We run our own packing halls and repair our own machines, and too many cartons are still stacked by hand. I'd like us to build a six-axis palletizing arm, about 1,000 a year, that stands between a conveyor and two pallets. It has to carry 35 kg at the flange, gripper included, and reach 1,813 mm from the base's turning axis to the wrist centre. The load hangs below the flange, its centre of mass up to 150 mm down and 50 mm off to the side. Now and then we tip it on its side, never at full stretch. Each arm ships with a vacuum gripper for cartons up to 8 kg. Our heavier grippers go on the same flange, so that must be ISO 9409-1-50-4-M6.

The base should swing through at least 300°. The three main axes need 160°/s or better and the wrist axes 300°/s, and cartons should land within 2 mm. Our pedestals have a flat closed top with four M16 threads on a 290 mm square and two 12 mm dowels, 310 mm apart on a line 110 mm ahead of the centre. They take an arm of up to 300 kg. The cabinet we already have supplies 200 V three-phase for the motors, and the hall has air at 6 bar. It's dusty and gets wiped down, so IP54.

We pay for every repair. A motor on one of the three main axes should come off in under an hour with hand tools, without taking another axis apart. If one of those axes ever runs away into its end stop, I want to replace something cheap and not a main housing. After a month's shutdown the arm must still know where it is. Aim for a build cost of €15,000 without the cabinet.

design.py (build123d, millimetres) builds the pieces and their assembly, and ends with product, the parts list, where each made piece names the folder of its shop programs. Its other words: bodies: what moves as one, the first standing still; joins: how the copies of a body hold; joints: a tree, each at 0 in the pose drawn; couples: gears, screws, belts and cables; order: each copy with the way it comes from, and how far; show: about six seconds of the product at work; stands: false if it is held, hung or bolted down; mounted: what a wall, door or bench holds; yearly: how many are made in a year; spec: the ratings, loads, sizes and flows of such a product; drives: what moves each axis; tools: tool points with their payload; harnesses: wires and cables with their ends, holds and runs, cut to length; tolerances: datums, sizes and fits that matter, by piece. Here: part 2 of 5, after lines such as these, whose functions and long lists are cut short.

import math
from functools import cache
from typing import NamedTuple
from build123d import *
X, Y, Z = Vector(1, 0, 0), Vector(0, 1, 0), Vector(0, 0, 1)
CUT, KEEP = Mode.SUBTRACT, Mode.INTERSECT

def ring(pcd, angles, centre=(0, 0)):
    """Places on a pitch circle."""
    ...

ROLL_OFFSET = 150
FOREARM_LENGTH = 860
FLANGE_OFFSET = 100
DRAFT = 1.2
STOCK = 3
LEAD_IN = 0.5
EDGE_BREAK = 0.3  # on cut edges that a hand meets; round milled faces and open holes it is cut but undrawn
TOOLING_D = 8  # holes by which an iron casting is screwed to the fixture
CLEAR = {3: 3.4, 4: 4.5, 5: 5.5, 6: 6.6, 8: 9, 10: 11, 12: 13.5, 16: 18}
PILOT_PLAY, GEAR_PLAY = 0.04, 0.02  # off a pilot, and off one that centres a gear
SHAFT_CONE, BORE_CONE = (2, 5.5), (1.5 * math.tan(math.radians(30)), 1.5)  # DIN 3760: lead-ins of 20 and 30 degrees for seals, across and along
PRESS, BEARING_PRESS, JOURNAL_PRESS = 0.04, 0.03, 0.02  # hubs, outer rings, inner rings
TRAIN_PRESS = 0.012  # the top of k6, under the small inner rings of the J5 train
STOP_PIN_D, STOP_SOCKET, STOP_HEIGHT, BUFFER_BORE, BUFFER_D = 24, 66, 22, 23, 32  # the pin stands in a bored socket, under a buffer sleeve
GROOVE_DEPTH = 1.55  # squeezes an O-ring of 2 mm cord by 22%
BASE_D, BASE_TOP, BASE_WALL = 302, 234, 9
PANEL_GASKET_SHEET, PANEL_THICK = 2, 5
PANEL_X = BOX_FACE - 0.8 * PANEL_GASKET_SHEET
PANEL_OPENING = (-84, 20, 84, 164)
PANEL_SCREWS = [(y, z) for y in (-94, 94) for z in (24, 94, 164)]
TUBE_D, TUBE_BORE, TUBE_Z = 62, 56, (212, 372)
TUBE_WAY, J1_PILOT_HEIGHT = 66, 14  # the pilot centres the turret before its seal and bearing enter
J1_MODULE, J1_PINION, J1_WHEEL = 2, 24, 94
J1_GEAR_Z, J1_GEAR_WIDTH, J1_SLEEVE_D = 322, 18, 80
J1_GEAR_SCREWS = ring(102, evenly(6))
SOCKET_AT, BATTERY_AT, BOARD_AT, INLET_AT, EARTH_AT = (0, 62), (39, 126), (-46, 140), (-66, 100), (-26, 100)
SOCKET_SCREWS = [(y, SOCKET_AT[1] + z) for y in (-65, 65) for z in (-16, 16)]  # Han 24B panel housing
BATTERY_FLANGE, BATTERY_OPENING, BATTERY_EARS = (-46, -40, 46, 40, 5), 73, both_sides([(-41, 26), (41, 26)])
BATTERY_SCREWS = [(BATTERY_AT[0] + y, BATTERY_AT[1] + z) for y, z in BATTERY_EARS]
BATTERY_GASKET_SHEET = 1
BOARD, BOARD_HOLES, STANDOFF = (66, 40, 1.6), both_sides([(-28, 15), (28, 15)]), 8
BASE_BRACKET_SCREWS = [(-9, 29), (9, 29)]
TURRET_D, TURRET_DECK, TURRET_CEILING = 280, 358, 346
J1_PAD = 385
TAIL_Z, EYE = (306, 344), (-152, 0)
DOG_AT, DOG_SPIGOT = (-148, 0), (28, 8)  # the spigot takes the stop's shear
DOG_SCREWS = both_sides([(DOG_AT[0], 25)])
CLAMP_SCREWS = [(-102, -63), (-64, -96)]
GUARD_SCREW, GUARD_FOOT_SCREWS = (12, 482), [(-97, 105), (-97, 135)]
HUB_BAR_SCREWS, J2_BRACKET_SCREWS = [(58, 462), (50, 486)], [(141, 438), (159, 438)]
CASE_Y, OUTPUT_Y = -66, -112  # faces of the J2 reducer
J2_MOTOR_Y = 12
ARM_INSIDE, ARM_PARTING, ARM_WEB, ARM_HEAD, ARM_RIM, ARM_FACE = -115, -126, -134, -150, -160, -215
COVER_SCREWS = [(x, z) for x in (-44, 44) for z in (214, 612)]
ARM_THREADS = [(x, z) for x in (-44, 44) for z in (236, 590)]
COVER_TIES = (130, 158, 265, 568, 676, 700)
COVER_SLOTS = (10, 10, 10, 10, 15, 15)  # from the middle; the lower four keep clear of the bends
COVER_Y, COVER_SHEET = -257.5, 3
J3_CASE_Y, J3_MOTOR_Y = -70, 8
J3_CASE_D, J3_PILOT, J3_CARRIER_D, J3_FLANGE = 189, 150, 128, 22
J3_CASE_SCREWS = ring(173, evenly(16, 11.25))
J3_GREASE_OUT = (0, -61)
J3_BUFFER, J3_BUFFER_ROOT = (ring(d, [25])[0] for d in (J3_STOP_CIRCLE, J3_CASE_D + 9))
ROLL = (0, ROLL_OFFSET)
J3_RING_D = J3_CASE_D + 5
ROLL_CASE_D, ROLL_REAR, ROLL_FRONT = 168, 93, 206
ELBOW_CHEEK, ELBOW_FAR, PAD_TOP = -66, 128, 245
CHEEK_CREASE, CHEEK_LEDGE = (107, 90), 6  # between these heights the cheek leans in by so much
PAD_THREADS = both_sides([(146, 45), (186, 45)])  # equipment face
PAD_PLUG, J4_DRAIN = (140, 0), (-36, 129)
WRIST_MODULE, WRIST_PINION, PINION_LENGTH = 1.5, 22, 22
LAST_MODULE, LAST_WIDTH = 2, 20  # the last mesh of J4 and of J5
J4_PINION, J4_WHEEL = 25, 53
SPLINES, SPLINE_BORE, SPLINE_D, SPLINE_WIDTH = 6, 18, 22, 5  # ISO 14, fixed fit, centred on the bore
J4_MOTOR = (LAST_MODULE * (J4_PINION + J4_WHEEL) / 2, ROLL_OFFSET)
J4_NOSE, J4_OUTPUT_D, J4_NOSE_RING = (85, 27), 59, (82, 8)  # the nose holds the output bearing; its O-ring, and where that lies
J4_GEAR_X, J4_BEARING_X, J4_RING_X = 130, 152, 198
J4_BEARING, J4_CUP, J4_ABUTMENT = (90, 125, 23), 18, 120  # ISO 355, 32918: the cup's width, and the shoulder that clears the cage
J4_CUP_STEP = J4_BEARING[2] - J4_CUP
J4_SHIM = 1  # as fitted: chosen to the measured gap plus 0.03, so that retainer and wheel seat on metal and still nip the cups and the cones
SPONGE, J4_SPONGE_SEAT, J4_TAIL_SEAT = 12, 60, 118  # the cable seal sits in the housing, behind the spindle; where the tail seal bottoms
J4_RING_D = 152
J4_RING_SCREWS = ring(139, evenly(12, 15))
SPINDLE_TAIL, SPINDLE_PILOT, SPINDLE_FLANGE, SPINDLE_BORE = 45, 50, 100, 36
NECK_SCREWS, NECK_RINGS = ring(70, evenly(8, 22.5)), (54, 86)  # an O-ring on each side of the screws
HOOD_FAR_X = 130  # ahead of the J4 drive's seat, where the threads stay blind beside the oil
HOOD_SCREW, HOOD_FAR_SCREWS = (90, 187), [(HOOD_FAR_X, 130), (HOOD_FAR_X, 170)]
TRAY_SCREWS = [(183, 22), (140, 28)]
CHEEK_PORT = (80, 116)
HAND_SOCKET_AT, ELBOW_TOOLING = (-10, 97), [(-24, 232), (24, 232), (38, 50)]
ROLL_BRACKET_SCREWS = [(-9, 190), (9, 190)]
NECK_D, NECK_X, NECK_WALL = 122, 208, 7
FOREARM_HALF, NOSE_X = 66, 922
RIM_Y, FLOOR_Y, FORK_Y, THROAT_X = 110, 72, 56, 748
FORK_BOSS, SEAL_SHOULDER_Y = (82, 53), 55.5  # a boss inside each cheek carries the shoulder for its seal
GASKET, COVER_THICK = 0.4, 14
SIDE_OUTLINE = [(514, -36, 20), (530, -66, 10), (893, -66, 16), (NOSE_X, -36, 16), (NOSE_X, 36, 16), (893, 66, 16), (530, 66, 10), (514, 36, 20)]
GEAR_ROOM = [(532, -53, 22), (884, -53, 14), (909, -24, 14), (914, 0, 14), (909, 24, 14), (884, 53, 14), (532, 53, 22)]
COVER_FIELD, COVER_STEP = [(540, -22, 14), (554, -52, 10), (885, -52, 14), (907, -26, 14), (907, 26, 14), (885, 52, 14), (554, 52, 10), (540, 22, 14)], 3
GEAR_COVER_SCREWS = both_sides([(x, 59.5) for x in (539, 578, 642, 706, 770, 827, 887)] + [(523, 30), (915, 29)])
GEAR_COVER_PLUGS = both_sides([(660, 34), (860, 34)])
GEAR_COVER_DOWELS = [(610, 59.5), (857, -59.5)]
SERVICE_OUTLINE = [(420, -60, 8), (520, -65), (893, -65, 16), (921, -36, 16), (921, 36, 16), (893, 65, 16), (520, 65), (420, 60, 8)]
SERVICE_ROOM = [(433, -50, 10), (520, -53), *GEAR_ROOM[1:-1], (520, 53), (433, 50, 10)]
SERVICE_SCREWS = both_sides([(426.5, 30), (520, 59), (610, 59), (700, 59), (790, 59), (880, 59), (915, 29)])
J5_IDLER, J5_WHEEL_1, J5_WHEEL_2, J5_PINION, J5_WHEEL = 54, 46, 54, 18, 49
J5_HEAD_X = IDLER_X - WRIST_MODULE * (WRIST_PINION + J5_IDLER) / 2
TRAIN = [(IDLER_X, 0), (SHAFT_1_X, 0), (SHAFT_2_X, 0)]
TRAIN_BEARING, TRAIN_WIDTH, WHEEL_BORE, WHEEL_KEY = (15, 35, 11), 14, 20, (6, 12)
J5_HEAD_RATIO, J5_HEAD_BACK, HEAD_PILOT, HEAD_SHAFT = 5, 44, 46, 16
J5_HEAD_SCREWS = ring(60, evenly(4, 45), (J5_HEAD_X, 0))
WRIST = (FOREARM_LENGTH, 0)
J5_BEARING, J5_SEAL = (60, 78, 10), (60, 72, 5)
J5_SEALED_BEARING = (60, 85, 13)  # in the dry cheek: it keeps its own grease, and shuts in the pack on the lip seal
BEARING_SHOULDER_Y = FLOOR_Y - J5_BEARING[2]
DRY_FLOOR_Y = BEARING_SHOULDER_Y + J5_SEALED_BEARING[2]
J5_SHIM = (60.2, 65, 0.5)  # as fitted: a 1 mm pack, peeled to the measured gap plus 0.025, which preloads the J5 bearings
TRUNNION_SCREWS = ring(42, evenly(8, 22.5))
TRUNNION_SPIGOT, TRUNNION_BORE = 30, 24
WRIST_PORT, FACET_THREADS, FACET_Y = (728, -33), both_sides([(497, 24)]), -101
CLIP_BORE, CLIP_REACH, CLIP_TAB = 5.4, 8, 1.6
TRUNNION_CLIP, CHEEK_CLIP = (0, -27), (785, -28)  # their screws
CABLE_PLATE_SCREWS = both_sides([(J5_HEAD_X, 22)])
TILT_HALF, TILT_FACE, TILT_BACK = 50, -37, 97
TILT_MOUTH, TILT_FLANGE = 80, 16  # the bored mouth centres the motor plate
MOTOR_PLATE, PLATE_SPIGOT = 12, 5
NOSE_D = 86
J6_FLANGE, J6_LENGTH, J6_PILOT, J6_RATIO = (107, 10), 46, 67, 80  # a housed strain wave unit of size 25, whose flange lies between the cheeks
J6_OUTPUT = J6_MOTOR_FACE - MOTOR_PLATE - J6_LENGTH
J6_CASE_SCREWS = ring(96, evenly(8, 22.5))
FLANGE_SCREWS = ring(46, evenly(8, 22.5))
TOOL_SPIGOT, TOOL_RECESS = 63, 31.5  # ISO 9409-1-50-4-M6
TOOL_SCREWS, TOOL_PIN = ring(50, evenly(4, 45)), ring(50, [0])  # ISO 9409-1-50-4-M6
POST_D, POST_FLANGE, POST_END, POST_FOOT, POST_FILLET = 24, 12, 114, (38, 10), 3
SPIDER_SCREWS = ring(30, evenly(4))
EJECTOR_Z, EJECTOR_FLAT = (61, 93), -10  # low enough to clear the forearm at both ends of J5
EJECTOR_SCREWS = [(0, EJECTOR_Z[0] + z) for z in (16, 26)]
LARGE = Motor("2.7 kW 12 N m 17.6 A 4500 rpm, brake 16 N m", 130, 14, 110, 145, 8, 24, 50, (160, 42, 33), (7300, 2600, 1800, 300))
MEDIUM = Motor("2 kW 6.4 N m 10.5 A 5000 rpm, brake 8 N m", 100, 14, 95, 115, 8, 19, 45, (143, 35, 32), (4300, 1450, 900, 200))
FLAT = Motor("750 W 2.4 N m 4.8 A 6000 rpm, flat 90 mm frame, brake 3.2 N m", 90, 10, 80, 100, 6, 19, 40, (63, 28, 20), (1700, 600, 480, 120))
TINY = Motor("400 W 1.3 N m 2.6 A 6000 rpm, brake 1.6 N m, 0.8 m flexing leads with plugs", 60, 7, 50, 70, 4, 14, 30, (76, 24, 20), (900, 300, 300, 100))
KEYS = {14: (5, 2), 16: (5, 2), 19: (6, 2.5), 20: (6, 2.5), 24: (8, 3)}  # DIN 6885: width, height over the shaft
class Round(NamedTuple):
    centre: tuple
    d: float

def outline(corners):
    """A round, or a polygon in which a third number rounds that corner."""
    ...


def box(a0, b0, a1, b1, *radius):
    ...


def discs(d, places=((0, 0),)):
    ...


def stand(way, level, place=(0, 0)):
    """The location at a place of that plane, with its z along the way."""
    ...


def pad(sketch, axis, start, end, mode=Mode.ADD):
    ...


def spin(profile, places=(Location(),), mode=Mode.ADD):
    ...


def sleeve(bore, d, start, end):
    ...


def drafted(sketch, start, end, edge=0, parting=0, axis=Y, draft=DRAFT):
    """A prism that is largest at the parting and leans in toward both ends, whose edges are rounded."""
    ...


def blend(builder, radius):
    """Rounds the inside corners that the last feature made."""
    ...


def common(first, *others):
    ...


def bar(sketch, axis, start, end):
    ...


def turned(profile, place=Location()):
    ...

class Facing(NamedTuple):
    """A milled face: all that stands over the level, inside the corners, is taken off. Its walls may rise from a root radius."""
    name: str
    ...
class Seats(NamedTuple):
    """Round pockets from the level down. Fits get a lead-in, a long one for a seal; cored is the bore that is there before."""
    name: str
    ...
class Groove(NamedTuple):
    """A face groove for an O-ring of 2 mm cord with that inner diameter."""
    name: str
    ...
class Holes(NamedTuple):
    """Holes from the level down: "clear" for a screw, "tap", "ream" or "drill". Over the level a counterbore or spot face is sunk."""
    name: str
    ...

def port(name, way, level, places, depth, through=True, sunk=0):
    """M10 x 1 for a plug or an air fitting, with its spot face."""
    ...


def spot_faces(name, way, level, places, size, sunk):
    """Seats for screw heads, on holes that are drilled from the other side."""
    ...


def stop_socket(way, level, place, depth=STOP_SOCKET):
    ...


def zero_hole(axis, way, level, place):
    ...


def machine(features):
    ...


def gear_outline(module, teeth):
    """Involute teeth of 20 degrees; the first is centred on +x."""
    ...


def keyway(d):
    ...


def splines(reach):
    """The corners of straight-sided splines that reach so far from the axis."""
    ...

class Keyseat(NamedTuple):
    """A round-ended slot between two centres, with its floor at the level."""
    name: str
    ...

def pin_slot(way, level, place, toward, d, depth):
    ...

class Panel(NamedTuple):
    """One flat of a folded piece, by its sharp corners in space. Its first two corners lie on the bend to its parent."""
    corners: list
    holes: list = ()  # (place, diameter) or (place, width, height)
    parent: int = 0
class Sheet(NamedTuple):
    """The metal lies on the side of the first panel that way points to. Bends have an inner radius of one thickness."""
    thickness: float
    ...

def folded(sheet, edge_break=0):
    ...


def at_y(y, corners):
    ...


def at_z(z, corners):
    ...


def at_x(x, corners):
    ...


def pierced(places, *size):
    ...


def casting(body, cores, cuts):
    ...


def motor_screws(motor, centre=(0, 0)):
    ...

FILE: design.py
# ---------------------------------------------------------------- Elbow housing
@cache
def elbow_housing_body():
    near, far, rear, front = J3_CASE_Y - STOCK, J3_MOTOR_Y + STOCK, ROLL_REAR - 5, ROLL_FRONT + 3
    with BuildPart() as housing:
        add(drafted(discs(J3_RING_D), near, far, 3))
        add(drafted(outline([(-98, -66, 10), (0, -66), (0, 76), (-98, 76, 10)]), -14, 4, 3))
        blend(housing, 6)
        barrel = turned([(0, 116), (ROLL_CASE_D / 2, 116, 18), (ROLL_CASE_D / 2, 215), (0, 215)], stand(X, 0, ROLL))
        flank = common(bar(outline([(-30, 77), (-40, 77), (-85, 112, 8), (-85, 184, 40), (-64, 208), (-30, 208)]), X, 100, 215),
                       bar(outline([(108, -20), (108, -64), (119, -86, 10), (215, -86), (215, -20)]), Z, 70, 215))
        for shape in (barrel, flank):
            add(common(shape, drafted(outline(box(90, 40, front, 260)), -90, 90)))
        valley = [(176, PAD_TOP + 4), (173, PAD_TOP - 4, 3), (159, PAD_TOP - 4, 3), (156, PAD_TOP + 4)]  # between the pad's two ribs
        add(drafted(outline([(126, 170), (front, 170), (front, PAD_TOP + 4, 5), *valley, (126, PAD_TOP + 4, 5)]), -68, 68, 2))
        cheek = [(24, 58), (24, 93), (48, 86, 14), (60, 112), (103, 206, 20), (129, 245), (150, 245), (150, 58)]
        ledge = ELBOW_CHEEK + CHEEK_LEDGE
        creased = [(5, 50), (5, 250), (ELBOW_CHEEK, 250), (ELBOW_CHEEK, CHEEK_CREASE[0]), (ledge, CHEEK_CREASE[1], 10), (ledge, 50)]
        add(common(drafted(outline(cheek), ELBOW_CHEEK - 1, 0), bar(outline(creased), X, 30, 160)))
        add(drafted(outline([(99, 200), (150, 200), (150, 245), (129, 245)]), 0, 60))
        add(drafted(outline(box(rear - 1, 96, 170, 204, 14)), -24, ELBOW_FAR + STOCK, 4))  # seat of the J4 drive
        add(drafted(outline([(20, 60), (76, -48), (128, 12, 20), (196, 12, 10), (202, 90), (100, 110)]), -34, 2, 0))  # web
        haunch = drafted(outline([(30, 66, 26), (104, 8, 34), (168, 70, 34), (168, 140, 26), (76, 140, 26)]), 0, 28, 0, draft=40)  # from the J3 ring to the roll case
        add(common(haunch, turned([(60, -1), (250, -1), (250, 40), (J3_RING_D / 2 + 42, 40), (J3_RING_D / 2 - 3, J3_MOTOR_Y - 1), (60, J3_MOTOR_Y - 1)], stand(Y, 0))))
        add(drafted(outline(box(188, 38, front, 92, 4)), 0, 50, 2))  # clamping lug
        for place, d in ((J3_BUFFER, 46), (J3_BUFFER_ROOT, 44), *((p, 20) for p in TRAY_SCREWS), (HOOD_SCREW, 22)):
            add(drafted(discs(d, [place]), near, 0, 2))
    return housing.part


def elbow_housing_cores():
    with BuildPart() as roll_room:
        spin([(0, 80), (21, 80), (21, 128), (55, 128, 4), (55, 155), (59, 155), (59, 240), (0, 240)], [stand(X, 0, ROLL)])
        add(drafted(outline(box(14, 98, ROLL_REAR - STOCK, 230, 14)), ELBOW_CHEEK + 12, 36, 6, draft=0))  # room for the cables
        pad(outline(box(48, 104, ROLL_REAR - STOCK, 196, 8)), Y, 29, 124)
        spin([(0, 80), (38, 80), (38, 118, 4), (27, 118), (27, 149, 4), (0, 149)], [stand(X, 0, J4_MOTOR)])  # room for the J4 drive
    return [roll_room.part, turned([(0, -100), (J3_PILOT / 2 - 5, -100), (J3_PILOT / 2 - STOCK, -19, 8), (44, -19), (43, 40), (0, 40)], stand(Y, 0))]


ELBOW_HOUSING_CUTS = [
    Facing("J3 reducer face", -Y, J3_CASE_Y, [(-108, -108, 11), (110, -108, 11), (210, 0, 11), (210, 50, 11), (130, 76), (112, 76), (112, 212, 11), (66, 212, 11), (40, 108), (-108, 108, 11)], STOCK),
    Seats("J3 reducer seat", -Y, J3_CASE_Y, [(0, 0)], J3_PILOT, 30, True, J3_PILOT - 10),
    stop_socket(-Y, J3_CASE_Y, J3_BUFFER),
    Holes("tray threads", -Y, J3_CASE_Y, TRAY_SCREWS, "tap", 6, 14),
    Holes("hood thread", -Y, J3_CASE_Y, [HOOD_SCREW], "tap", 6, 16, True),
    port("air port", -Y, ELBOW_CHEEK + 1, [CHEEK_PORT], 11, sunk=3),
    Facing("J3 motor face", Y, J3_MOTOR_Y, Round((0, 0), J3_RING_D + 4), STOCK),
    Seats("O-ring recess", Y, J3_MOTOR_Y, [(0, 0)], MEDIUM.pilot + 5, GROOVE_DEPTH, cored=86),
    Seats("J3 motor seat", Y, J3_MOTOR_Y - GROOVE_DEPTH, [(0, 0)], MEDIUM.pilot, 6, True, 86),
    Holes("J3 motor threads", Y, J3_MOTOR_Y, motor_screws(MEDIUM), "tap", 8, 18),
    port("J3 grease outlet", Y, J3_MOTOR_Y, [J3_GREASE_OUT], 10, False),
    Holes("J3 grease way", Y, J3_MOTOR_Y, [J3_GREASE_OUT], "drill", 9, 28, True),
    Holes("J3 case screws", Y, J3_MOTOR_Y, J3_CASE_SCREWS, "clear", 8, 78, True),
    Facing("hood face", Y, ELBOW_FAR, box(74, 84, 182, 216, 11), STOCK),
    Holes("hood threads", Y, ELBOW_FAR, HOOD_FAR_SCREWS, "tap", 6, 12),
    Facing("front face", X, ROLL_FRONT, box(-96, 24, 96, 262, 11), STOCK),
    Seats("bearing ring seat", X, ROLL_FRONT, [ROLL], J4_RING_D, ROLL_FRONT - J4_RING_X, True, 118),
    Seats("O-ring recess", X, J4_RING_X, [ROLL], J4_BEARING[1] + 5, GROOVE_DEPTH, cored=118),
    Seats("bearing seat", X, J4_RING_X - GROOVE_DEPTH, [ROLL], J4_BEARING[1], J4_CUP_STEP + 2 * J4_CUP - GROOVE_DEPTH, True, 110),
    Seats("wheel room", X, J4_BEARING_X + J4_CUP_STEP, [ROLL], J4_ABUTMENT, 28, cored=100),
    Holes("tooling holes", X, ROLL_FRONT, ELBOW_TOOLING[:2], "drill", TOOLING_D, 88, True),
    Holes("tooling hole", X, ROLL_FRONT, ELBOW_TOOLING[2:], "drill", TOOLING_D, 19, True),
    Holes("bearing ring threads", X, J4_RING_X, [(y, z + ROLL_OFFSET) for y, z in J4_RING_SCREWS], "tap", 6, 14),
    Facing("rear face", -X, ROLL_REAR, [(-47, 117, 11), (24, 117), (33, 102, 11), (145, 102, 11), (145, 220, 11), (-47, 220, 11)]),
    Seats("cable seal seat", -X, ROLL_REAR, [ROLL], J4_SPONGE_SEAT, SPONGE, cored=42),
    Seats("seal seat", -X, ROLL_REAR + SPONGE, [ROLL], 55, J4_TAIL_SEAT - ROLL_REAR - SPONGE, True, 42, seal=True),
    Seats("spindle way", -X, J4_TAIL_SEAT, [ROLL], 48, 11, cored=42),
    Seats("J4 drive seat", -X, ROLL_REAR, [J4_MOTOR], J4_NOSE[0], J4_NOSE[1] + 1, True, 76, seal=True),
    Seats("pinion room", -X, ROLL_REAR + J4_NOSE[1] + 1, [J4_MOTOR], J4_OUTPUT_D + 2, J4_BEARING_X - ROLL_REAR - J4_NOSE[1] - 1),
    Seats("washer room", -X, J4_BEARING_X, [J4_MOTOR], 32, 2),
    Holes("end screw room", -X, J4_BEARING_X + 2, [J4_MOTOR], "drill", 12, 5),
    Holes("J4 drive threads", -X, ROLL_REAR, motor_screws(FLAT, J4_MOTOR), "tap", 6, 14),
    port("oil drain", -X, ROLL_REAR, [J4_DRAIN], 10, False),
    Holes("drain way", -X, ROLL_REAR, [J4_DRAIN], "drill", 9, J4_GEAR_X - 1 - ROLL_REAR, True),
    Holes("cable bracket threads", -X, ROLL_REAR, ROLL_BRACKET_SCREWS, "tap", 6, 12),
    Facing("equipment face", Z, PAD_TOP, box(112, -80, 220, 80, 11), 4),
    Holes("equipment threads", Z, PAD_TOP, PAD_THREADS, "tap", 8, 14),
    port("oil port", Z, PAD_TOP - 3, [PAD_PLUG], 10, False, 3),
    Holes("oil way", Z, PAD_TOP - 3, [PAD_PLUG], "drill", 9, 35, True),
]
ELBOW_ZEROS = [zero_hole("J3", -X, -97, (-60, 0)), zero_hole("J4", Z, PAD_TOP, (198, 0))]


def make_elbow_housing():
    return casting(elbow_housing_body(), elbow_housing_cores(), ELBOW_HOUSING_CUTS + ELBOW_ZEROS)


# ---------------------------------------------------------------- Forearm
def forearm_section(x, height, near=None, far=None):
    """Across the forearm: a circle, or two drafted halves of (half width, corner radius, and how far the corner is flattened to a crease)."""
    edges = []
    for side, half in ((1, far), (-1, near)):
        if half:
            width, r, *crease = half
            centre = (width - r, height - (width - r) * math.tan(math.radians(DRAFT)) - r)
            (top, flank), (bend,) = ring(2 * r, (90, 0), centre), ring(2 * (r - sum(crease)), [45], centre)
            spans = [[(0, height), top], [top, bend, flank]]
            middle = [flank, (flank[0], -flank[1])]
        else:
            spans = [ring(2 * height, (90, 84, 78)), ring(2 * height, (78, 43, 8))]
            middle = ring(2 * height, (8, 0, -8))
        for span in (*spans, middle, *([(y, -z) for y, z in s[::-1]] for s in spans[::-1])):
            points = [Vector(x, side * y, side * z) for y, z in span]
            edges.append(Edge.make_line(*points) if len(points) == 2 else Edge.make_three_point_arc(*points))
    return Face(Wire(edges))


@cache
def forearm_body():
    wide, high = RIM_Y + STOCK, FOREARM_HALF + 2
    rows = [(NECK_X - 6, NECK_D / 2), (388, NECK_D / 2), (419, 64, (71, 44, 8), (wide, 4)), (520, high, (wide, 4), (wide, 4)), (940, high, (wide, 4), (wide, 4))]
    with BuildPart() as forearm:
        loft([forearm_section(*row) for row in rows], ruled=True)
        nose = [(NECK_X - 4, -90), (871, -90), (NOSE_X + 2, -36, 18), (NOSE_X + 2, 36, 18), (871, 90), (NECK_X - 4, 90)]
        add(drafted(outline(nose), -wide - STOCK, wide + STOCK), mode=KEEP)
        with BuildSketch(mode=Mode.PRIVATE) as pocket:
            add(outline(GEAR_ROOM))
            offset(amount=-2)
        add(drafted(pocket.sketch, -wide, -FLOOR_Y - 2, 0, -wide, draft=2), mode=CUT)
    return forearm.part


def forearm_cores():
    inside = NECK_D / 2 - NECK_WALL
    rows = [(NECK_X + 32, inside), (396, inside), (434, 55, (67, 38, 5), (RIM_Y - 12, 8)), (508, 56, (RIM_Y - 13, 10), (RIM_Y - 12, 8))]
    with BuildPart() as core:
        loft([forearm_section(*row) for row in rows], ruled=True)
        pad(discs(SPINDLE_BORE + 4), X, NECK_X - 45, NECK_X + 38)
        pad(outline(SERVICE_ROOM), Y, DRY_FLOOR_Y + 2, RIM_Y + 35)
        pad(outline([*SERVICE_ROOM[:2], (THROAT_X - 9, -53, 8), (THROAT_X - 9, 53, 8), *SERVICE_ROOM[-2:]]), Y, -FORK_Y + 2, DRY_FLOOR_Y + 2)
        pad(outline(box(THROAT_X, -FORK_Y, 960, FORK_Y, 8)), Z, -95, 95)
        spin(sleeve(0, FORK_BOSS[0], FORK_BOSS[1], FORK_Y), [stand(way, 0, WRIST) for way in (Y, -Y)], CUT)
        pad(discs(J5_SEAL[0], [WRIST]), Y, -FLOOR_Y - 2, DRY_FLOOR_Y + 2)
    return [core.part]


def wrist_seats(name, way, bearing):
    side, (cored, d, width) = way.Y, bearing
    return [Seats(name, way, side * (BEARING_SHOULDER_Y + width), [WRIST], d - BEARING_PRESS, width, True, cored),
            Seats("J5 seal seat", way, side * BEARING_SHOULDER_Y, [WRIST], J5_SEAL[1], BEARING_SHOULDER_Y - SEAL_SHOULDER_Y, True, cored, seal=True),
            Seats("journal way", way, side * SEAL_SHOULDER_Y, [WRIST], cored + 2 * STOCK, 4, cored=cored)]


def train_seats(way, level, depth):
    return [Seats("train bearing seats", way, level, TRAIN, TRAIN_BEARING[1], depth, True),
            Seats("inner ring reliefs", way, level - way.Y * depth, TRAIN, 25, 0.8)]


FOREARM_CUTS = [
    Facing("service cover face", Y, RIM_Y, box(400, -80, 936, 80, 11), STOCK),
    Seats("J5 drive face", Y, -FORK_Y + 2, [(J5_HEAD_X, 0)], 74, 2),
    Seats("trunnion spot face", Y, DRY_FLOOR_Y + 2, [WRIST], 94, 2, cored=J5_SEAL[0]),
    *wrist_seats("far J5 bearing seat", Y, J5_SEALED_BEARING),
    Holes("service cover threads", Y, RIM_Y, SERVICE_SCREWS, "tap", 5, 11),
    Seats("clip seat", Y, DRY_FLOOR_Y + 2, [(CHEEK_CLIP[0], CHEEK_CLIP[1] - CLIP_REACH / 2)], 22, 2),
    Holes("clip thread", Y, DRY_FLOOR_Y, [CHEEK_CLIP], "tap", 3, 8),
    Facing("gear cover face", -Y, -RIM_Y, box(495, -80, 936, 80, 11), STOCK),
    Facing("gear room", -Y, -FLOOR_Y, GEAR_ROOM, RIM_Y - FLOOR_Y),
    *wrist_seats("J5 bearing seat", -Y, J5_BEARING),
    *train_seats(-Y, -FLOOR_Y, TRAIN_BEARING[2]),
    Seats("J5 drive seat", -Y, -FLOOR_Y, [(J5_HEAD_X, 0)], HEAD_PILOT, 17, True),
    Holes("J5 drive screws", -Y, -FLOOR_Y + 6, J5_HEAD_SCREWS, "clear", 5, 10, True, sunk=6),
    Holes("gear cover threads", -Y, -RIM_Y, GEAR_COVER_SCREWS, "tap", 5, 13),
    Holes("facet threads", -Y, FACET_Y, FACET_THREADS, "tap", 4, 10, True, sunk=6),
    Holes("gear cover dowels", -Y, -RIM_Y, GEAR_COVER_DOWELS, "ream", 6, 9),
    Facing("neck face", -X, NECK_X, Round((0, 0), 130), 4),
    Seats("spindle seat", -X, NECK_X, [(0, 0)], SPINDLE_PILOT, 5, True, SPINDLE_BORE + 4),
    *(Groove("O-ring groove", -X, NECK_X, [(0, 0)], inner) for inner in NECK_RINGS),
    Holes("neck threads", -X, NECK_X, NECK_SCREWS, "tap", 8, 24),
]
WRIST_PORT_Z = -FOREARM_HALF - 1.5
FOREARM_JIG_HOLES = [port("air port", -Z, WRIST_PORT_Z, [WRIST_PORT], 15), zero_hole("J4", Z, NECK_D / 2, (NECK_X + 16, 0)), zero_hole("J5", Z, FOREARM_HALF + 1, (FOREARM_LENGTH, FORK_Y + 8))]


def make_forearm():
    return casting(forearm_body(), forearm_cores(), FOREARM_CUTS + FOREARM_JIG_HOLES)


# ---------------------------------------------------------------- Tilt housing
@cache
def tilt_housing_body():
    side_view = [(-54, TILT_FACE - 4), (54, TILT_FACE - 4), (54, -19, 6), (44, -11, 6), (44, 30, 10), (38, 44, 10), (36, TILT_BACK, 8), (-22, TILT_BACK + 2, 60), (-54, 78, 14)]
    return drafted(outline(side_view), -TILT_HALF - 2, TILT_HALF + 2, 4)


def tilt_housing_cores():
    with BuildPart() as core:
        floor = TILT_FACE + TILT_FLANGE
        room = [(-47, floor, 6), (37, floor, 6), (37, 26, 10), (32, 40, 10), (32, 70, 30), (29, 91, 6), (-20, 92, 50), (-47, 74, 8)]  # deep toward -x, for the motor's outlets
        add(drafted(outline(room), 11 - TILT_HALF, TILT_HALF - 11, 4, draft=0))
        pad(discs(TILT_MOUTH - 2 * STOCK - 1), Z, TILT_FACE - 45, floor + 6)
        pad(discs(TRUNNION_BORE), Y, -TILT_HALF - 27, TILT_HALF + 27)
    return [core.part]


def trunnion_side(way, thread):
    level = way.Y * TILT_HALF
    return [Facing("side face", way, level, box(-66, -53, 66, 112, 11), 2),
            Seats("trunnion seat", way, level, [(0, 0)], TRUNNION_SPIGOT, 5, True, TRUNNION_BORE),
            Holes("trunnion threads", way, level, TRUNNION_SCREWS, "tap", thread, 16, True)]


TILT_HOUSING_CUTS = [
    *trunnion_side(-Y, 8),
    *trunnion_side(Y, 6),
    Facing("motor plate face", -Z, TILT_FACE, box(-66, -64, 66, 64, 11), 4),
    Seats("O-ring recess", -Z, TILT_FACE, [(0, 0)], TILT_MOUTH + 5, GROOVE_DEPTH, cored=72),
    Seats("mouth", -Z, TILT_FACE + GROOVE_DEPTH, [(0, 0)], TILT_MOUTH, TILT_FLANGE + 5, True, 72),
    Holes("J6 case threads", -Z, TILT_FACE, J6_CASE_SCREWS, "tap", 5, 9.5),
]
TILT_ZEROS = [zero_hole("J5", X, 44, (TILT_HALF - 7, 5)), zero_hole("J6", X, 54, (0, TILT_FACE + 8))]


def make_tilt_housing():
    return casting(tilt_housing_body(), tilt_housing_cores(), TILT_HOUSING_CUTS + TILT_ZEROS)


# ================================================================ Turned pieces and gears: half sections of (radius, height)
class Teeth(NamedTuple):
    module: float
    count: int
    start: float
    end: float

    @property
    def tip(self):
        return self.module * (self.count + 2) / 2

    def cut(self):
        with BuildSketch() as gaps:
            Circle(self.tip + self.module)
            add(gear_outline(self.module, self.count), mode=CUT)
        pad(gaps.sketch, Z, self.start, self.end, CUT)


def stepped(*steps, bore=(), cones=None):
    """A half section from (diameter, start, end) outside and inside. Every edge that stands out is chamfered, or has the cone given for its (diameter, height)."""
    def flank(rows):
        return [(d / 2, z) for d, start, end in rows for z in (start, end)]

    corners = flank(steps) + (flank(bore)[::-1] or [(0, steps[-1][2]), (0, steps[0][1])])
    profile = []
    for before, corner, after in zip(corners[-1:] + corners, corners, corners[1:] + corners):
        into, out = Vector(corner) - Vector(before), Vector(after) - Vector(corner)
        if corner[0] and into.cross(out).Z > 0:
            across, along = (cones or {}).get((2 * corner[0], corner[1]), (LEAD_IN, LEAD_IN))
            profile += [tuple(Vector(corner) + way.normalized() * (across if way.X else along))[:2] for way in (-into, out)]
        else:
            profile.append(corner)
    return profile


def lathe_work(profile, teeth=None, keyed=0, cuts=()):
    with BuildPart() as part:
        spin(profile)
        if teeth:
            teeth.cut()
        if keyed:
            pad(keyway(keyed), Z, 0, max(z for _, z in profile), CUT)
        machine(cuts)
    return part.part


TUBE_LENGTH, TUBE_SEAT = TUBE_Z[1] - TUBE_Z[0], TUBE_D + 2 * PRESS
CABLE_TUBE = stepped((TUBE_SEAT, 0, TUBE_LENGTH), bore=[(TUBE_BORE, 0, TUBE_LENGTH)], cones={(TUBE_SEAT, TUBE_LENGTH): SHAFT_CONE})


def make_cable_tube():
    return lathe_work(CABLE_TUBE)


STOP_PIN_SEAT = STOP_PIN_D + PRESS
STOP_PIN = stepped((STOP_PIN_SEAT, -STOP_SOCKET, STOP_HEIGHT))
STOP_PIN_CUTS = [Holes("vent", Z, STOP_HEIGHT, [(0, 0)], "drill", 10.25, STOP_SOCKET + STOP_HEIGHT, True), Holes("thread for the puller", Z, STOP_HEIGHT, [(0, 0)], "tap", 12, 14)]


def make_stop_pin():
    return lathe_work(STOP_PIN, cuts=STOP_PIN_CUTS)


J1_WHEEL_TEETH = Teeth(J1_MODULE, J1_WHEEL, 0, J1_GEAR_WIDTH)
J1_WHEEL_BLANK = stepped((2 * J1_WHEEL_TEETH.tip, 0, J1_GEAR_WIDTH), bore=[(J1_SLEEVE_D, 0, 10), (168, 10, J1_GEAR_WIDTH)])
J1_WHEEL_CUTS = [Holes("screw holes", Z, 10, J1_GEAR_SCREWS, "clear", 6, 10, True)]


def make_j1_centre_gear():
    return lathe_work(J1_WHEEL_BLANK, J1_WHEEL_TEETH, cuts=J1_WHEEL_CUTS)


J1_PINION_TEETH = Teeth(J1_MODULE, J1_PINION, 38, 58)
J1_PINION_SEAT = 44.5
J1_PINION_BLANK = stepped((40, 0, 38), (2 * J1_PINION_TEETH.tip, 38, 58), bore=[(LARGE.shaft, 0, J1_PINION_SEAT), (32, J1_PINION_SEAT, 58)])


def make_j1_pinion():
    return lathe_work(J1_PINION_BLANK, J1_PINION_TEETH, LARGE.shaft)


J4_WHEEL_TEETH = Teeth(LAST_MODULE, J4_WHEEL, 0, LAST_WIDTH)
J4_HUB = J4_BEARING_X - J4_SHIM - J4_GEAR_X
J4_WHEEL_BLANK = stepped((2 * J4_WHEEL_TEETH.tip, 0, LAST_WIDTH), (SPINDLE_FLANGE, LAST_WIDTH, J4_HUB), bore=[(SPINDLE_PILOT, 0, J4_HUB)])
J4_WHEEL_CUTS = [Holes("screw holes", -Z, 10, NECK_SCREWS, "clear", 8, J4_HUB - 10, True, sunk=10)]


def make_j4_wheel():
    return lathe_work(J4_WHEEL_BLANK, J4_WHEEL_TEETH, cuts=J4_WHEEL_CUTS)


SPINDLE_X, J4_JOURNAL = ROLL_REAR + SPONGE + 3, J4_BEARING[0] + JOURNAL_PRESS
SPINDLE_STEPS = [0, *(x - SPINDLE_X for x in (J4_GEAR_X, J4_BEARING_X - J4_SHIM, J4_RING_X, NECK_X, NECK_X + 4))]
SPINDLE = stepped(*zip((SPINDLE_TAIL, SPINDLE_PILOT - GEAR_PLAY, J4_JOURNAL, SPINDLE_FLANGE, SPINDLE_PILOT - PILOT_PLAY), SPINDLE_STEPS, SPINDLE_STEPS[1:]),
                  bore=[(SPINDLE_BORE, 0, SPINDLE_STEPS[-1])], cones={(SPINDLE_TAIL, 0): SHAFT_CONE})
SPINDLE_CUTS = [Holes("screw holes", Z, SPINDLE_STEPS[4], NECK_SCREWS, "clear", 8, SPINDLE_STEPS[4] - SPINDLE_STEPS[2], True)]


def make_j4_spindle():
    return lathe_work(SPINDLE, cuts=SPINDLE_CUTS)


J4_RING_THICK = ROLL_FRONT - J4_RING_X
J4_SEAL, J4_TAIL_SEAL = (SPINDLE_FLANGE, 115, 7), (SPINDLE_TAIL, 55, 7)

J4_RING = stepped((J4_BEARING[1] - 0.4, J4_SHIM - J4_CUP_STEP, 0), (J4_RING_D - 2 * PILOT_PLAY, 0, J4_RING_THICK),  # its spigot clamps both cups
                  bore=[(J4_ABUTMENT, J4_SHIM - J4_CUP_STEP, 0), (J4_SEAL[1], 0, J4_RING_THICK)], cones={(J4_SEAL[1], J4_RING_THICK): BORE_CONE})
J4_RING_CUTS = [Holes("screw holes", Z, J4_RING_THICK, J4_RING_SCREWS, "clear", 6, J4_RING_THICK, True)]


def make_j4_retainer():
    return lathe_work(J4_RING, cuts=J4_RING_CUTS)


J4_PINION_TEETH = Teeth(LAST_MODULE, J4_PINION, 0, PINION_LENGTH)
J4_PINION_BLANK = stepped((2 * J4_PINION_TEETH.tip, 0, PINION_LENGTH), bore=[(SPLINE_BORE, 0, PINION_LENGTH)])
HUB_SPLINES = splines(SPLINE_D / 2 + 0.1)


def make_j4_pinion():
    with BuildPart() as pinion:
        add(lathe_work(J4_PINION_BLANK, J4_PINION_TEETH))
        pad(outline(HUB_SPLINES), Z, 0, PINION_LENGTH, CUT)
    return pinion.part


WRIST_PINION_TEETH = Teeth(WRIST_MODULE, WRIST_PINION, 0, PINION_LENGTH)
WRIST_PINION_BLANK = stepped((2 * WRIST_PINION_TEETH.tip, 0, PINION_LENGTH), bore=[(HEAD_SHAFT, 0, PINION_LENGTH)])


def make_wrist_pinion():
    return lathe_work(WRIST_PINION_BLANK, WRIST_PINION_TEETH, HEAD_SHAFT)


def train_wheel(count):
    """The blank and the teeth of a wheel of the J5 train."""
    teeth = Teeth(WRIST_MODULE, count, 1, TRAIN_WIDTH + 1)
    return stepped((30, 0, 1), (2 * teeth.tip, 1, teeth.end), bore=[(WHEEL_BORE, 0, teeth.end)]), teeth


def make_j5_small_wheel():
    return lathe_work(*train_wheel(J5_WHEEL_1), WHEEL_BORE)


def make_j5_large_wheel():
    return lathe_work(*train_wheel(J5_WHEEL_2), WHEEL_BORE)


SHAFT_TEETH, LAST_TEETH = Teeth(WRIST_MODULE, WRIST_PINION, 12, 13 + TRAIN_WIDTH), Teeth(LAST_MODULE, J5_PINION, 12, 13 + LAST_WIDTH)
SHAFT_LENGTH, WHEEL_SEAT, TRAIN_JOURNAL = 60, WHEEL_BORE + PRESS, TRAIN_BEARING[0] + TRAIN_PRESS


def train_shaft(teeth, collar=0):
    levels = (0, TRAIN_BEARING[2], teeth.start, teeth.end, SHAFT_LENGTH - TRAIN_BEARING[2], SHAFT_LENGTH)
    return stepped(*zip((TRAIN_JOURNAL, 19, collar or 2 * teeth.tip, WHEEL_SEAT, TRAIN_JOURNAL), levels, levels[1:]))


def keyseat(start):
    """For the key of a wheel that sits from that height."""
    return Keyseat("keyseat", X, WHEEL_BORE / 2 + KEYS[WHEEL_BORE][1] - WHEEL_KEY[0],
                   [(0, start + 8 + end * (WHEEL_KEY[1] - WHEEL_KEY[0]) / 2) for end in (-1, 1)], WHEEL_KEY[0], WHEEL_KEY[0])


def make_j5_pinion_shaft():
    return lathe_work(train_shaft(SHAFT_TEETH), SHAFT_TEETH, cuts=[keyseat(SHAFT_TEETH.end)])


def make_j5_output_pinion_shaft():
    return lathe_work(train_shaft(LAST_TEETH), LAST_TEETH, cuts=[keyseat(LAST_TEETH.end)])


IDLER_COLLAR = 25


def make_j5_idler_shaft():
    return lathe_work(train_shaft(SHAFT_TEETH, IDLER_COLLAR))


J5_JOURNAL, J5_SPIGOT = J5_BEARING[0] + JOURNAL_PRESS, TRUNNION_SPIGOT - GEAR_PLAY


def with_journal(*steps, shoulder_y, hollow=0):
    """The steps, and from their shoulder on a J5 bearing the journal and the spigot."""
    start = steps[-1][2]
    face = start + shoulder_y - TILT_HALF
    return stepped(*steps, (J5_JOURNAL, start, face), (J5_SPIGOT, face, face + 4), bore=[(hollow, 0, face + 4)] * bool(hollow), cones={(J5_JOURNAL, face): SHAFT_CONE})


TRUNNION_COLLAR, TRUNNION_SINK, J5_WHEEL_SINK = (65, 5), 8, 9
J5_WHEEL_TEETH = Teeth(LAST_MODULE, J5_WHEEL, 0, LAST_WIDTH)
J5_WHEEL_BLANK = with_journal((2 * J5_WHEEL_TEETH.tip, 0, LAST_WIDTH), (TRUNNION_COLLAR[0], LAST_WIDTH, LAST_WIDTH + 1), shoulder_y=FLOOR_Y)
J5_WHEEL_CUTS = [Holes("screw holes", -Z, J5_WHEEL_SINK, TRUNNION_SCREWS, "clear", 8, LAST_WIDTH + 1 + FLOOR_Y - TILT_HALF - J5_WHEEL_SINK, True, sunk=J5_WHEEL_SINK)]
TRUNNION_FACE = DRY_FLOOR_Y + J5_SHIM[2] + TRUNNION_COLLAR[1]
TRUNNION = with_journal((TRUNNION_COLLAR[0], 0, TRUNNION_COLLAR[1]), shoulder_y=DRY_FLOOR_Y + J5_SHIM[2], hollow=TRUNNION_BORE)
TRUNNION_CUTS = [Holes("screw holes", -Z, TRUNNION_SINK, TRUNNION_SCREWS, "clear", 6, TRUNNION_FACE - TILT_HALF - TRUNNION_SINK, True, sunk=TRUNNION_SINK),
                 Holes("clip thread", -Z, 0, [TRUNNION_CLIP], "tap", 3, 8)]


def make_j5_output_gear():
    return lathe_work(J5_WHEEL_BLANK, J5_WHEEL_TEETH, cuts=J5_WHEEL_CUTS)


def make_trunnion():
    return lathe_work(TRUNNION, cuts=TRUNNION_CUTS)


PLATE_PILOT, PLATE_FLANGE, PLATE_RECESS = TILT_MOUTH - PILOT_PLAY, MOTOR_PLATE - PLATE_SPIGOT, MOTOR_PLATE - 2.7
J6_PLATE = stepped((PLATE_PILOT, 0, PLATE_SPIGOT), (J6_FLANGE[0], PLATE_SPIGOT, MOTOR_PLATE), bore=[(TINY.pilot, 0, PLATE_RECESS), (J6_PILOT, PLATE_RECESS, MOTOR_PLATE)])
J6_PLATE_CUTS = [
    *(Facing("flat", Z, PLATE_SPIGOT - 0.5, box(-36, side * TILT_HALF, 36, side * (TILT_HALF + 24), 11), PLATE_FLANGE + 0.5) for side in (1, -1)),
    Holes("case screws", -Z, PLATE_SPIGOT, J6_CASE_SCREWS, "clear", 5, PLATE_FLANGE, True),
    Holes("motor threads", -Z, 0, motor_screws(TINY), "tap", 4, 6),
]


def make_j6_motor_plate():
    return lathe_work(J6_PLATE, cuts=J6_PLATE_CUTS)


FLANGE_THICK, J6_SPIGOT, FLANGE_SINK = FLANGE_OFFSET + J6_OUTPUT, 20, 5.5
TOOL_FLANGE = stepped((NOSE_D - 1, 0, 6), (TOOL_SPIGOT, 6, FLANGE_THICK), bore=[(J6_SPIGOT, 0, 4), (TOOL_RECESS, 4, FLANGE_THICK)])
TOOL_FLANGE_CUTS = [
    Holes("output screws", Z, FLANGE_THICK - FLANGE_SINK, FLANGE_SCREWS, "clear", 5, FLANGE_THICK - FLANGE_SINK, True, sunk=FLANGE_SINK),
    Holes("tool threads", Z, FLANGE_THICK, TOOL_SCREWS, "tap", 6, FLANGE_THICK, True),
    Holes("pin hole", Z, FLANGE_THICK, TOOL_PIN, "ream", 6, 6),
]
FLANGE_ZEROS = [zero_hole("J6", X, (NOSE_D - 1) / 2, (0, 3))]


def make_tool_flange():
    return lathe_work(TOOL_FLANGE, cuts=TOOL_FLANGE_CUTS + FLANGE_ZEROS)


# ---------------------------------------------------------------- Gripper (z runs out of the tool flange)
POST = stepped((TOOL_RECESS - PILOT_PLAY, -4, 0), (TOOL_SPIGOT, 0, POST_FLANGE), (POST_FOOT[0], POST_FLANGE, POST_END))
POST_WAIST, TOOL_SCREW_SEAT = (POST_FLANGE, POST_END - POST_FOOT[1]), 7
POST_CUTS = [
    Facing("ejector flat", -X, EJECTOR_FLAT, box(-30, EJECTOR_Z[0] - 1, 30, EJECTOR_Z[1] + 1, 11), 2),
    Holes("ejector threads", -X, EJECTOR_FLAT, EJECTOR_SCREWS, "tap", 4, 10),
    Holes("tool screws", -Z, 0, TOOL_SCREWS, "clear", 6, POST_FLANGE, True),
    Holes("pin hole", -Z, 0, TOOL_PIN, "ream", 6, 7),
    spot_faces("tool screws", Z, TOOL_SCREW_SEAT, TOOL_SCREWS, 6, POST_FLANGE - TOOL_SCREW_SEAT),
    Holes("spider threads", Z, POST_END, SPIDER_SCREWS, "tap", 5, POST_FOOT[1], True),
]


def post_blank():
    with BuildPart() as post:
        spin(POST)
        spin(box(POST_D / 2, POST_WAIST[0], TOOL_SPIGOT, POST_WAIST[1], POST_FILLET), mode=CUT)
    return post.part


def make_gripper_post():
    with BuildPart() as post:
        add(post_blank())
        machine(POST_CUTS)
    return post.part


# ================================================================ Milled pieces
DOG_X, DOG_HALF, DOG_FLANGE, DOG_TIP = (-176, -128), 36, 294, 243
# The blade is meant to be the weakest link of the J1 stop, though the pin may bend too from 72 kN at its top edge. The blade holds the drive's peak, bends at its root at 49 to 66 kN, takes 1860 J, and is then replaced.
DOG_STEPS = ((10, DOG_FLANGE, 4), (6, BASE_TOP + STOP_HEIGHT + 3, 2))  # half the blade's thickness below each height, and the root radius
DOG_PILOT = Round(DOG_AT, DOG_SPIGOT[0] - 0.1)
STOP_DOG_CUTS = [
    *(Facing("blade flank", -Z, level, box(-192, side * half, -104, side * (half + 31), 11), level - DOG_TIP, root) for half, level, root in DOG_STEPS for side in (1, -1)),
    Holes("screw holes", -Z, DOG_FLANGE, DOG_SCREWS, "clear", 12, TAIL_Z[0] - DOG_FLANGE, True),
]


def make_stop_dog():
    with BuildPart() as dog:
        pad(outline(box(DOG_X[0], -DOG_HALF, DOG_X[1], DOG_HALF)), Z, DOG_TIP, TAIL_Z[0])
        spin(stepped((DOG_PILOT.d, -1, DOG_SPIGOT[1])), [stand(Z, TAIL_Z[0], DOG_AT)])
        machine(STOP_DOG_CUTS)
    return dog.part


COVER_INSIDE = -RIM_Y - GASKET
COVER_OUTSIDE, COVER_EDGE, COVER_SINK = COVER_INSIDE - COVER_THICK, 1, 5.5
COVER_RIM, FIELD_EDGE = COVER_OUTSIDE + COVER_STEP, 1.8
COVER_DOWEL = (6, 7.2)  # across and deep
GEAR_COVER_CUTS = [
    *train_seats(Y, COVER_INSIDE, TRAIN_BEARING[2]),
    Holes("dowel", Y, COVER_INSIDE, GEAR_COVER_DOWELS[:1], "ream", *COVER_DOWEL),
    pin_slot(Y, COVER_INSIDE, *GEAR_COVER_DOWELS[::-1], *COVER_DOWEL),
    Holes("screw holes", -Y, COVER_OUTSIDE + COVER_SINK, GEAR_COVER_SCREWS, "clear", 5, COVER_THICK - COVER_SINK, True, sunk=COVER_SINK),
    port("oil ports", -Y, COVER_OUTSIDE + 3, GEAR_COVER_PLUGS, COVER_THICK - 3, sunk=3),
]


def make_gear_cover():
    with BuildPart() as cover:
        for corners, level, edge in ((SIDE_OUTLINE, COVER_RIM, COVER_EDGE), (COVER_FIELD, COVER_OUTSIDE, FIELD_EDGE)):
            pad(outline(corners), Y, level, COVER_INSIDE)
            chamfer(cover.faces().sort_by(Axis.Y)[0].edges(), edge)
        machine(GEAR_COVER_CUTS)
    return cover.part


# ================================================================ Sheet pieces
def sheet_work(sheet, cuts=()):
    with BuildPart() as part:
        add(folded(sheet))
        machine(cuts)
    return part.part


def shifted(places, by):
    return [(a + by[0], b + by[1]) for a, b in places]


def tongue_end(tip, width, angle=0):
    """The corners of a head that keeps a cable tie from sliding off a tongue, which points along the angle."""
    side = [(-6, width / 2, 1), (-6, width / 2 + 3, 1), (0, width / 2 + 3, 2)]
    return [(*tuple(Vector(tip) + Vector(a, b).rotate(Axis.Z, angle))[:2], r) for a, b, r in [(a, -b, r) for a, b, r in side] + side[::-1]]


PLATE_OUTSIDE, PANEL_OUTLINE = PANEL_X - PANEL_THICK, box(-103, 8, 103, 174, 6)
BATTERY_X = PLATE_OUTSIDE - 0.8 * BATTERY_GASKET_SHEET
BOARD_POSTS = shifted(BOARD_HOLES, BOARD_AT)
CONNECTOR_PLATE = Sheet(PANEL_THICK, -X, [Panel(
    at_x(PANEL_X, PANEL_OUTLINE),
    pierced(at_x(PANEL_X, PANEL_SCREWS), CLEAR[6]) + [((PANEL_X, *SOCKET_AT), 113, 36), ((PANEL_X, *BATTERY_AT), BATTERY_OPENING, BATTERY_OPENING)])])
CONNECTOR_PLATE_CUTS = [
    Holes("socket, battery box and bracket", -X, PLATE_OUTSIDE, SOCKET_SCREWS + BATTERY_SCREWS + BASE_BRACKET_SCREWS, "tap", 4, PANEL_THICK, True),
    Holes("board posts", -X, PLATE_OUTSIDE, BOARD_POSTS, "tap", 3, PANEL_THICK, True),
    Holes("earth screw", -X, PLATE_OUTSIDE, [EARTH_AT], "tap", 5, PANEL_THICK, True),
    port("air inlet", -X, PLATE_OUTSIDE, [INLET_AT], PANEL_THICK),
]


def make_connector_plate():
    return sheet_work(CONNECTOR_PLATE, CONNECTOR_PLATE_CUTS)


BASE_TIE_X, BASE_BRACKET_Z = -85, 41
BASE_BRACKET = Sheet(2, X, [
    Panel(at_x(PANEL_X, box(-18, 22, 18, BASE_BRACKET_Z)), pierced(at_x(PANEL_X, BASE_BRACKET_SCREWS), CLEAR[4])),
    Panel(at_z(BASE_BRACKET_Z, [(PANEL_X, -18), (PANEL_X, 18), (-180, 18), (-105, 9), *tongue_end((-74, 0), 18)[::-1], (-105, -9), (-180, -18)]))])


def make_base_cable_bracket():
    return sheet_work(BASE_BRACKET)


HUB_BAR = Sheet(3, Y, [Panel(
    at_y(J2_MOTOR_Y, [(-15, 464, 4), *tongue_end((-8, 412), 14, -90), (-1, 446, 3), (19, 446, 3), *tongue_end((24, 422), 10, -90), (29, 446, 3),
                      (70, 446, 6), (62, 497, 6), (40, 497, 6), (40, 464, 6)]),
    pierced(at_y(J2_MOTOR_Y, HUB_BAR_SCREWS), CLEAR[6]))])


def make_j1_cable_bar():
    return sheet_work(HUB_BAR)


J2_TONGUE_Z, J2_TIE_Y = 454, 90
J2_BRACKET = Sheet(3, Y, [
    Panel(at_y(J2_MOTOR_Y, box(132, 429, 168, J2_TONGUE_Z)), pierced(at_y(J2_MOTOR_Y, J2_BRACKET_SCREWS), CLEAR[6])),
    Panel(at_z(J2_TONGUE_Z, [(132, J2_MOTOR_Y), (168, J2_MOTOR_Y), (168, 30), (155, 78), *tongue_end((150, J2_TIE_Y + 11), 10, 90), (145, 78), (132, 30)]))])


def make_j2_cable_bracket():
    return sheet_work(J2_BRACKET)


CLAMP_TIE = (-88, -117)
CLAMP_TAB = Pos(-81, -132, TURRET_DECK) * Rot(55, 0, 0)  # the sleeve lies on it


def on_tab(*corners):
    return [(*(CLAMP_TAB * Pos(x, y)).position, *radius) for x, y, *radius in corners]


TURRET_CLAMP = Sheet(3, Z, [
    Panel(at_z(TURRET_DECK, [(-114, -50, 5), (-114, -112, 4), (-127, -112, 4), (-127, -132, 5), (-28, -132, 3), (-28, -122, 3), (-49, -118, 4), (-49, -84, 5), (-92, -50, 5)]),
          pierced(at_z(TURRET_DECK, CLAMP_SCREWS), CLEAR[6]) + pierced(at_z(TURRET_DECK, shifted([(-9, 0), (9, 0)], CLAMP_TIE)), 4, 8)),
    Panel(on_tab((-20, 0), (20, 0), (20, -32, 4), (-20, -32, 4)), pierced(on_tab((-12, -20), (12, -20)), 4, 10))])


def make_turret_cable_plate():
    return sheet_work(TURRET_CLAMP)


def motor_guard():
    rear, top, near, far, apron, foot = -80, 657, -52, 30, CASE_Y - 1.5, J1_PAD + 1.5
    slope = [Vector(-42, near, top) * (1 - k) + Vector(rear, near, 625) * k for k in (0.06, 0.94)]
    return Sheet(1.5, Y, [
        Panel(at_y(near, [(rear, 565), (22, 565), (22, 592), (52, top), (-42, top), (rear, 625)]), pierced(at_y(near, [(-6, 644), (8, 644)]), 3, 9)),
        Panel(at_z(top, [(-39, near), (52, near), (52, far, 4), (-39, far)]), pierced(at_z(top, [(-6, -36), (8, -36)]), 3, 14)),
        Panel([tuple(p) for p in slope] + [(p.X, far, p.Z) for p in slope[::-1]]),
        Panel(at_x(rear, [(near, 622), (near, 565), (near + 4, 565), (near + 4, 472, 4), (92, 472, 6), (92, foot), (148, foot), (148, 596, 6), (far, 622)])),
        Panel(at_z(foot, [(rear, 92), (rear, 148), (-108, 148, 4), (-108, 92, 4)]), pierced(at_z(foot, GUARD_FOOT_SCREWS), 7.5), 3),
        Panel([(-66, near, 565), (22, near, 565), (22, apron, 550), (-66, apron, 550)]),
        Panel(at_y(apron, [(-66, 550), (22, 550), (22, 471, 3), (-66, 471, 3)]), pierced(at_y(apron, [GUARD_SCREW]), 7.5), 5)])


def make_motor_guard():
    return folded(motor_guard(), EDGE_BREAK)


def arm_cover():
    crown, foot, ear, low, high, seat = 23, 31, 54, 172, 658, ARM_FACE - COVER_SHEET
    side = [(35, 106, 4), (35, low - 9), (crown, low - 9), (crown, high + 9), (35, high + 9), (35, 710, 4)]
    slots = pierced(at_y(COVER_Y, [(side * x, z) for side in (1, -1) for x, z in zip(COVER_SLOTS, COVER_TIES)]), 4, 8)
    panels = [Panel(at_y(COVER_Y, side + [(-x, *rest) for x, *rest in side[::-1]]), slots)]
    for s in (1, -1):
        panels.append(Panel([(s * crown, COVER_Y, low), (s * crown, COVER_Y, high), (s * foot, seat, high), (s * foot, seat, low)]))
    for parent, s in ((1, 1), (2, -1)):
        for start, end in ((200, 250), (576, high)):
            holes = [(x, z) for x, z in COVER_SCREWS + ARM_THREADS if x * s > 0 and start < z < end]
            panels.append(Panel(at_y(seat, [(s * foot, start), (s * foot, end), (s * ear, end, 3), (s * ear, start, 3)]), pierced(at_y(seat, holes), CLEAR[8]), parent))
    return Sheet(COVER_SHEET, Y, panels)


def make_arm_cable_cover():
    return folded(arm_cover(), EDGE_BREAK)


def elbow_hood():
    rear, front, top, near, far, ear = -92, ROLL_REAR - 2, 201, J3_CASE_Y - 1.5, ELBOW_FAR + 1.5, HOOD_FAR_X + 12
    return Sheet(1.5, -Z, [
        Panel(at_z(top, [(rear, near), (front, near), (front, far), (rear, far)])),
        Panel(at_y(near, [(rear + 3, top), (front, top), (front, top - 4), (101, 192, 3), (100, 184, 4), (65, 128, 4), (16, 114), (14, 99, 4), (-44, 89), (rear + 3, 82)]), pierced(at_y(near, [HOOD_SCREW]), 7.5)),
        Panel(at_y(far, [(rear + 3, top), (front, top), (front, 186), (ear, 186, 4), (ear, 114, 4), (70, 82, 4), (rear + 3, 82)]),
              pierced(at_y(far, HOOD_FAR_SCREWS), 7.5) + pierced(at_y(far, [HAND_SOCKET_AT]), 16.3)),
        Panel(at_x(rear, [(near + 3, top), (far - 3, top), (far - 3, 82), (near + 3, 82)]))])


def make_elbow_hood():
    return folded(elbow_hood(), EDGE_BREAK)


TRAY_SHEET, TRAY_FLOOR, TRAY_TOP, TRAY_TIE = 4, -31, 52, (210, -10)


def elbow_tray():
    near, far, low, knee = J3_CASE_Y - TRAY_SHEET, 70, (127, -63), (158, TRAY_FLOOR)
    ties = pierced(at_z(TRAY_FLOOR, ring(26, (37, 217), TRAY_TIE)), 7)
    return Sheet(TRAY_SHEET, Y, [
        Panel(at_y(near, [(87, -68, 4), low, knee, (195, 11), (227, 15, 4), (242, TRAY_TOP, 3), (132, TRAY_TOP, 4), (120, 26, 8), (101, 22, 4)]),
              pierced(at_y(near, TRAY_SCREWS), CLEAR[6])),
        Panel([(low[0], near, low[1]), (knee[0], near, knee[1]), (knee[0], far, knee[1]), (low[0], far, low[1], 4)]),
        Panel(at_z(TRAY_FLOOR, [(knee[0], near + 24), (knee[0], far), (238, far, 6), (238, near + 30, 6)]), ties, 1)])


def make_elbow_tray():
    return sheet_work(elbow_tray())


ROLL_TIE_X, ROLL_KNEE_X, ROLL_TONGUE = 58, 70, ROLL_OFFSET + 9
ROLL_BRACKET = Sheet(2, -X, [
    Panel(at_x(ROLL_REAR, box(-17, 178, 17, 198)), pierced(at_x(ROLL_REAR, ROLL_BRACKET_SCREWS), CLEAR[6])),
    Panel([(ROLL_REAR, -17, 178), (ROLL_REAR, 17, 178), (ROLL_KNEE_X, 7, ROLL_TONGUE), (ROLL_KNEE_X, -7, ROLL_TONGUE)]),
    Panel(at_z(ROLL_TONGUE, [(ROLL_KNEE_X, -7), (ROLL_KNEE_X, 7), *tongue_end((ROLL_TIE_X - 11, 0), 14, 180)]), parent=1)])


def make_j4_cable_bracket():
    return sheet_work(ROLL_BRACKET)


FOREARM_TIES = (525, 705)
CABLE_PLATE = Sheet(2, Y, [Panel(
    at_y(J5_HEAD_BACK, [(592, -7, 4), (592, -30, 4), (618, -30, 4), (618, -7, 4), *tongue_end((716, 0), 14),
                        (618, 7, 4), (618, 30, 4), (592, 30, 4), (592, 7, 4), *tongue_end((510, 0), 14, 180)]),
    pierced(at_y(J5_HEAD_BACK, CABLE_PLATE_SCREWS), CLEAR[5]))])


def make_forearm_cable_plate():
    return sheet_work(CABLE_PLATE)


SERVICE_INSIDE = RIM_Y + GASKET
SERVICE_COVER = Sheet(3, Y, [Panel(at_y(SERVICE_INSIDE, SERVICE_OUTLINE), pierced(at_y(SERVICE_INSIDE, SERVICE_SCREWS), CLEAR[5]))])


def make_service_cover():
    with BuildPart() as cover:
        add(folded(SERVICE_COVER))
        chamfer(cover.faces().sort_by(Axis.Y)[-1].outer_wire().edges(), EDGE_BREAK)
    return cover.part


GASKET_SHEET, GASKET_HOLE = 0.5, 6.2
GEAR_GASKET = (SIDE_OUTLINE, GEAR_ROOM, GEAR_COVER_SCREWS + GEAR_COVER_DOWELS, GASKET_SHEET, GASKET_HOLE)
SERVICE_GASKET = (SERVICE_OUTLINE, SERVICE_ROOM, SERVICE_SCREWS, GASKET_SHEET, GASKET_HOLE)
PANEL_GASKET = (PANEL_OUTLINE, box(*PANEL_OPENING, 10), PANEL_SCREWS, PANEL_GASKET_SHEET, 7)
BATTERY_GASKET = (box(-47, -41, 47, 41, 5), box(*(side * BATTERY_OPENING / 2 for side in (-1, -1, 1, 1)), 1), BATTERY_EARS, BATTERY_GASKET_SHEET, CLEAR[4])
# Discs of closed-cell sponge close the cable ways of J1 and J4: outside, the hole's place, the hole. The knife cut that lets the harness in is undrawn
# Each sits in the body that carries the nearest tie, so that the harness twists beyond it and not in it.
J1_CABLE_SEAL, J4_CABLE_SEAL = (TUBE_WAY + 8, (-6, -1), 20), (J4_SPONGE_SEAT + 9, (0, 0), 12)


def gasket(outside, inside, holes, thickness, hole_d):
    with BuildPart() as part:
        with BuildSketch():
            add(outline(outside))
            add([outline(inside), discs(hole_d, holes)], mode=CUT)
        extrude(amount=thickness)
    return part.part


def make_gear_cover_gasket():
    return gasket(*GEAR_GASKET)


def make_service_cover_gasket():
    return gasket(*SERVICE_GASKET)


def make_panel_gasket():
    return gasket(*PANEL_GASKET)


def make_battery_gasket():
    return gasket(*BATTERY_GASKET)
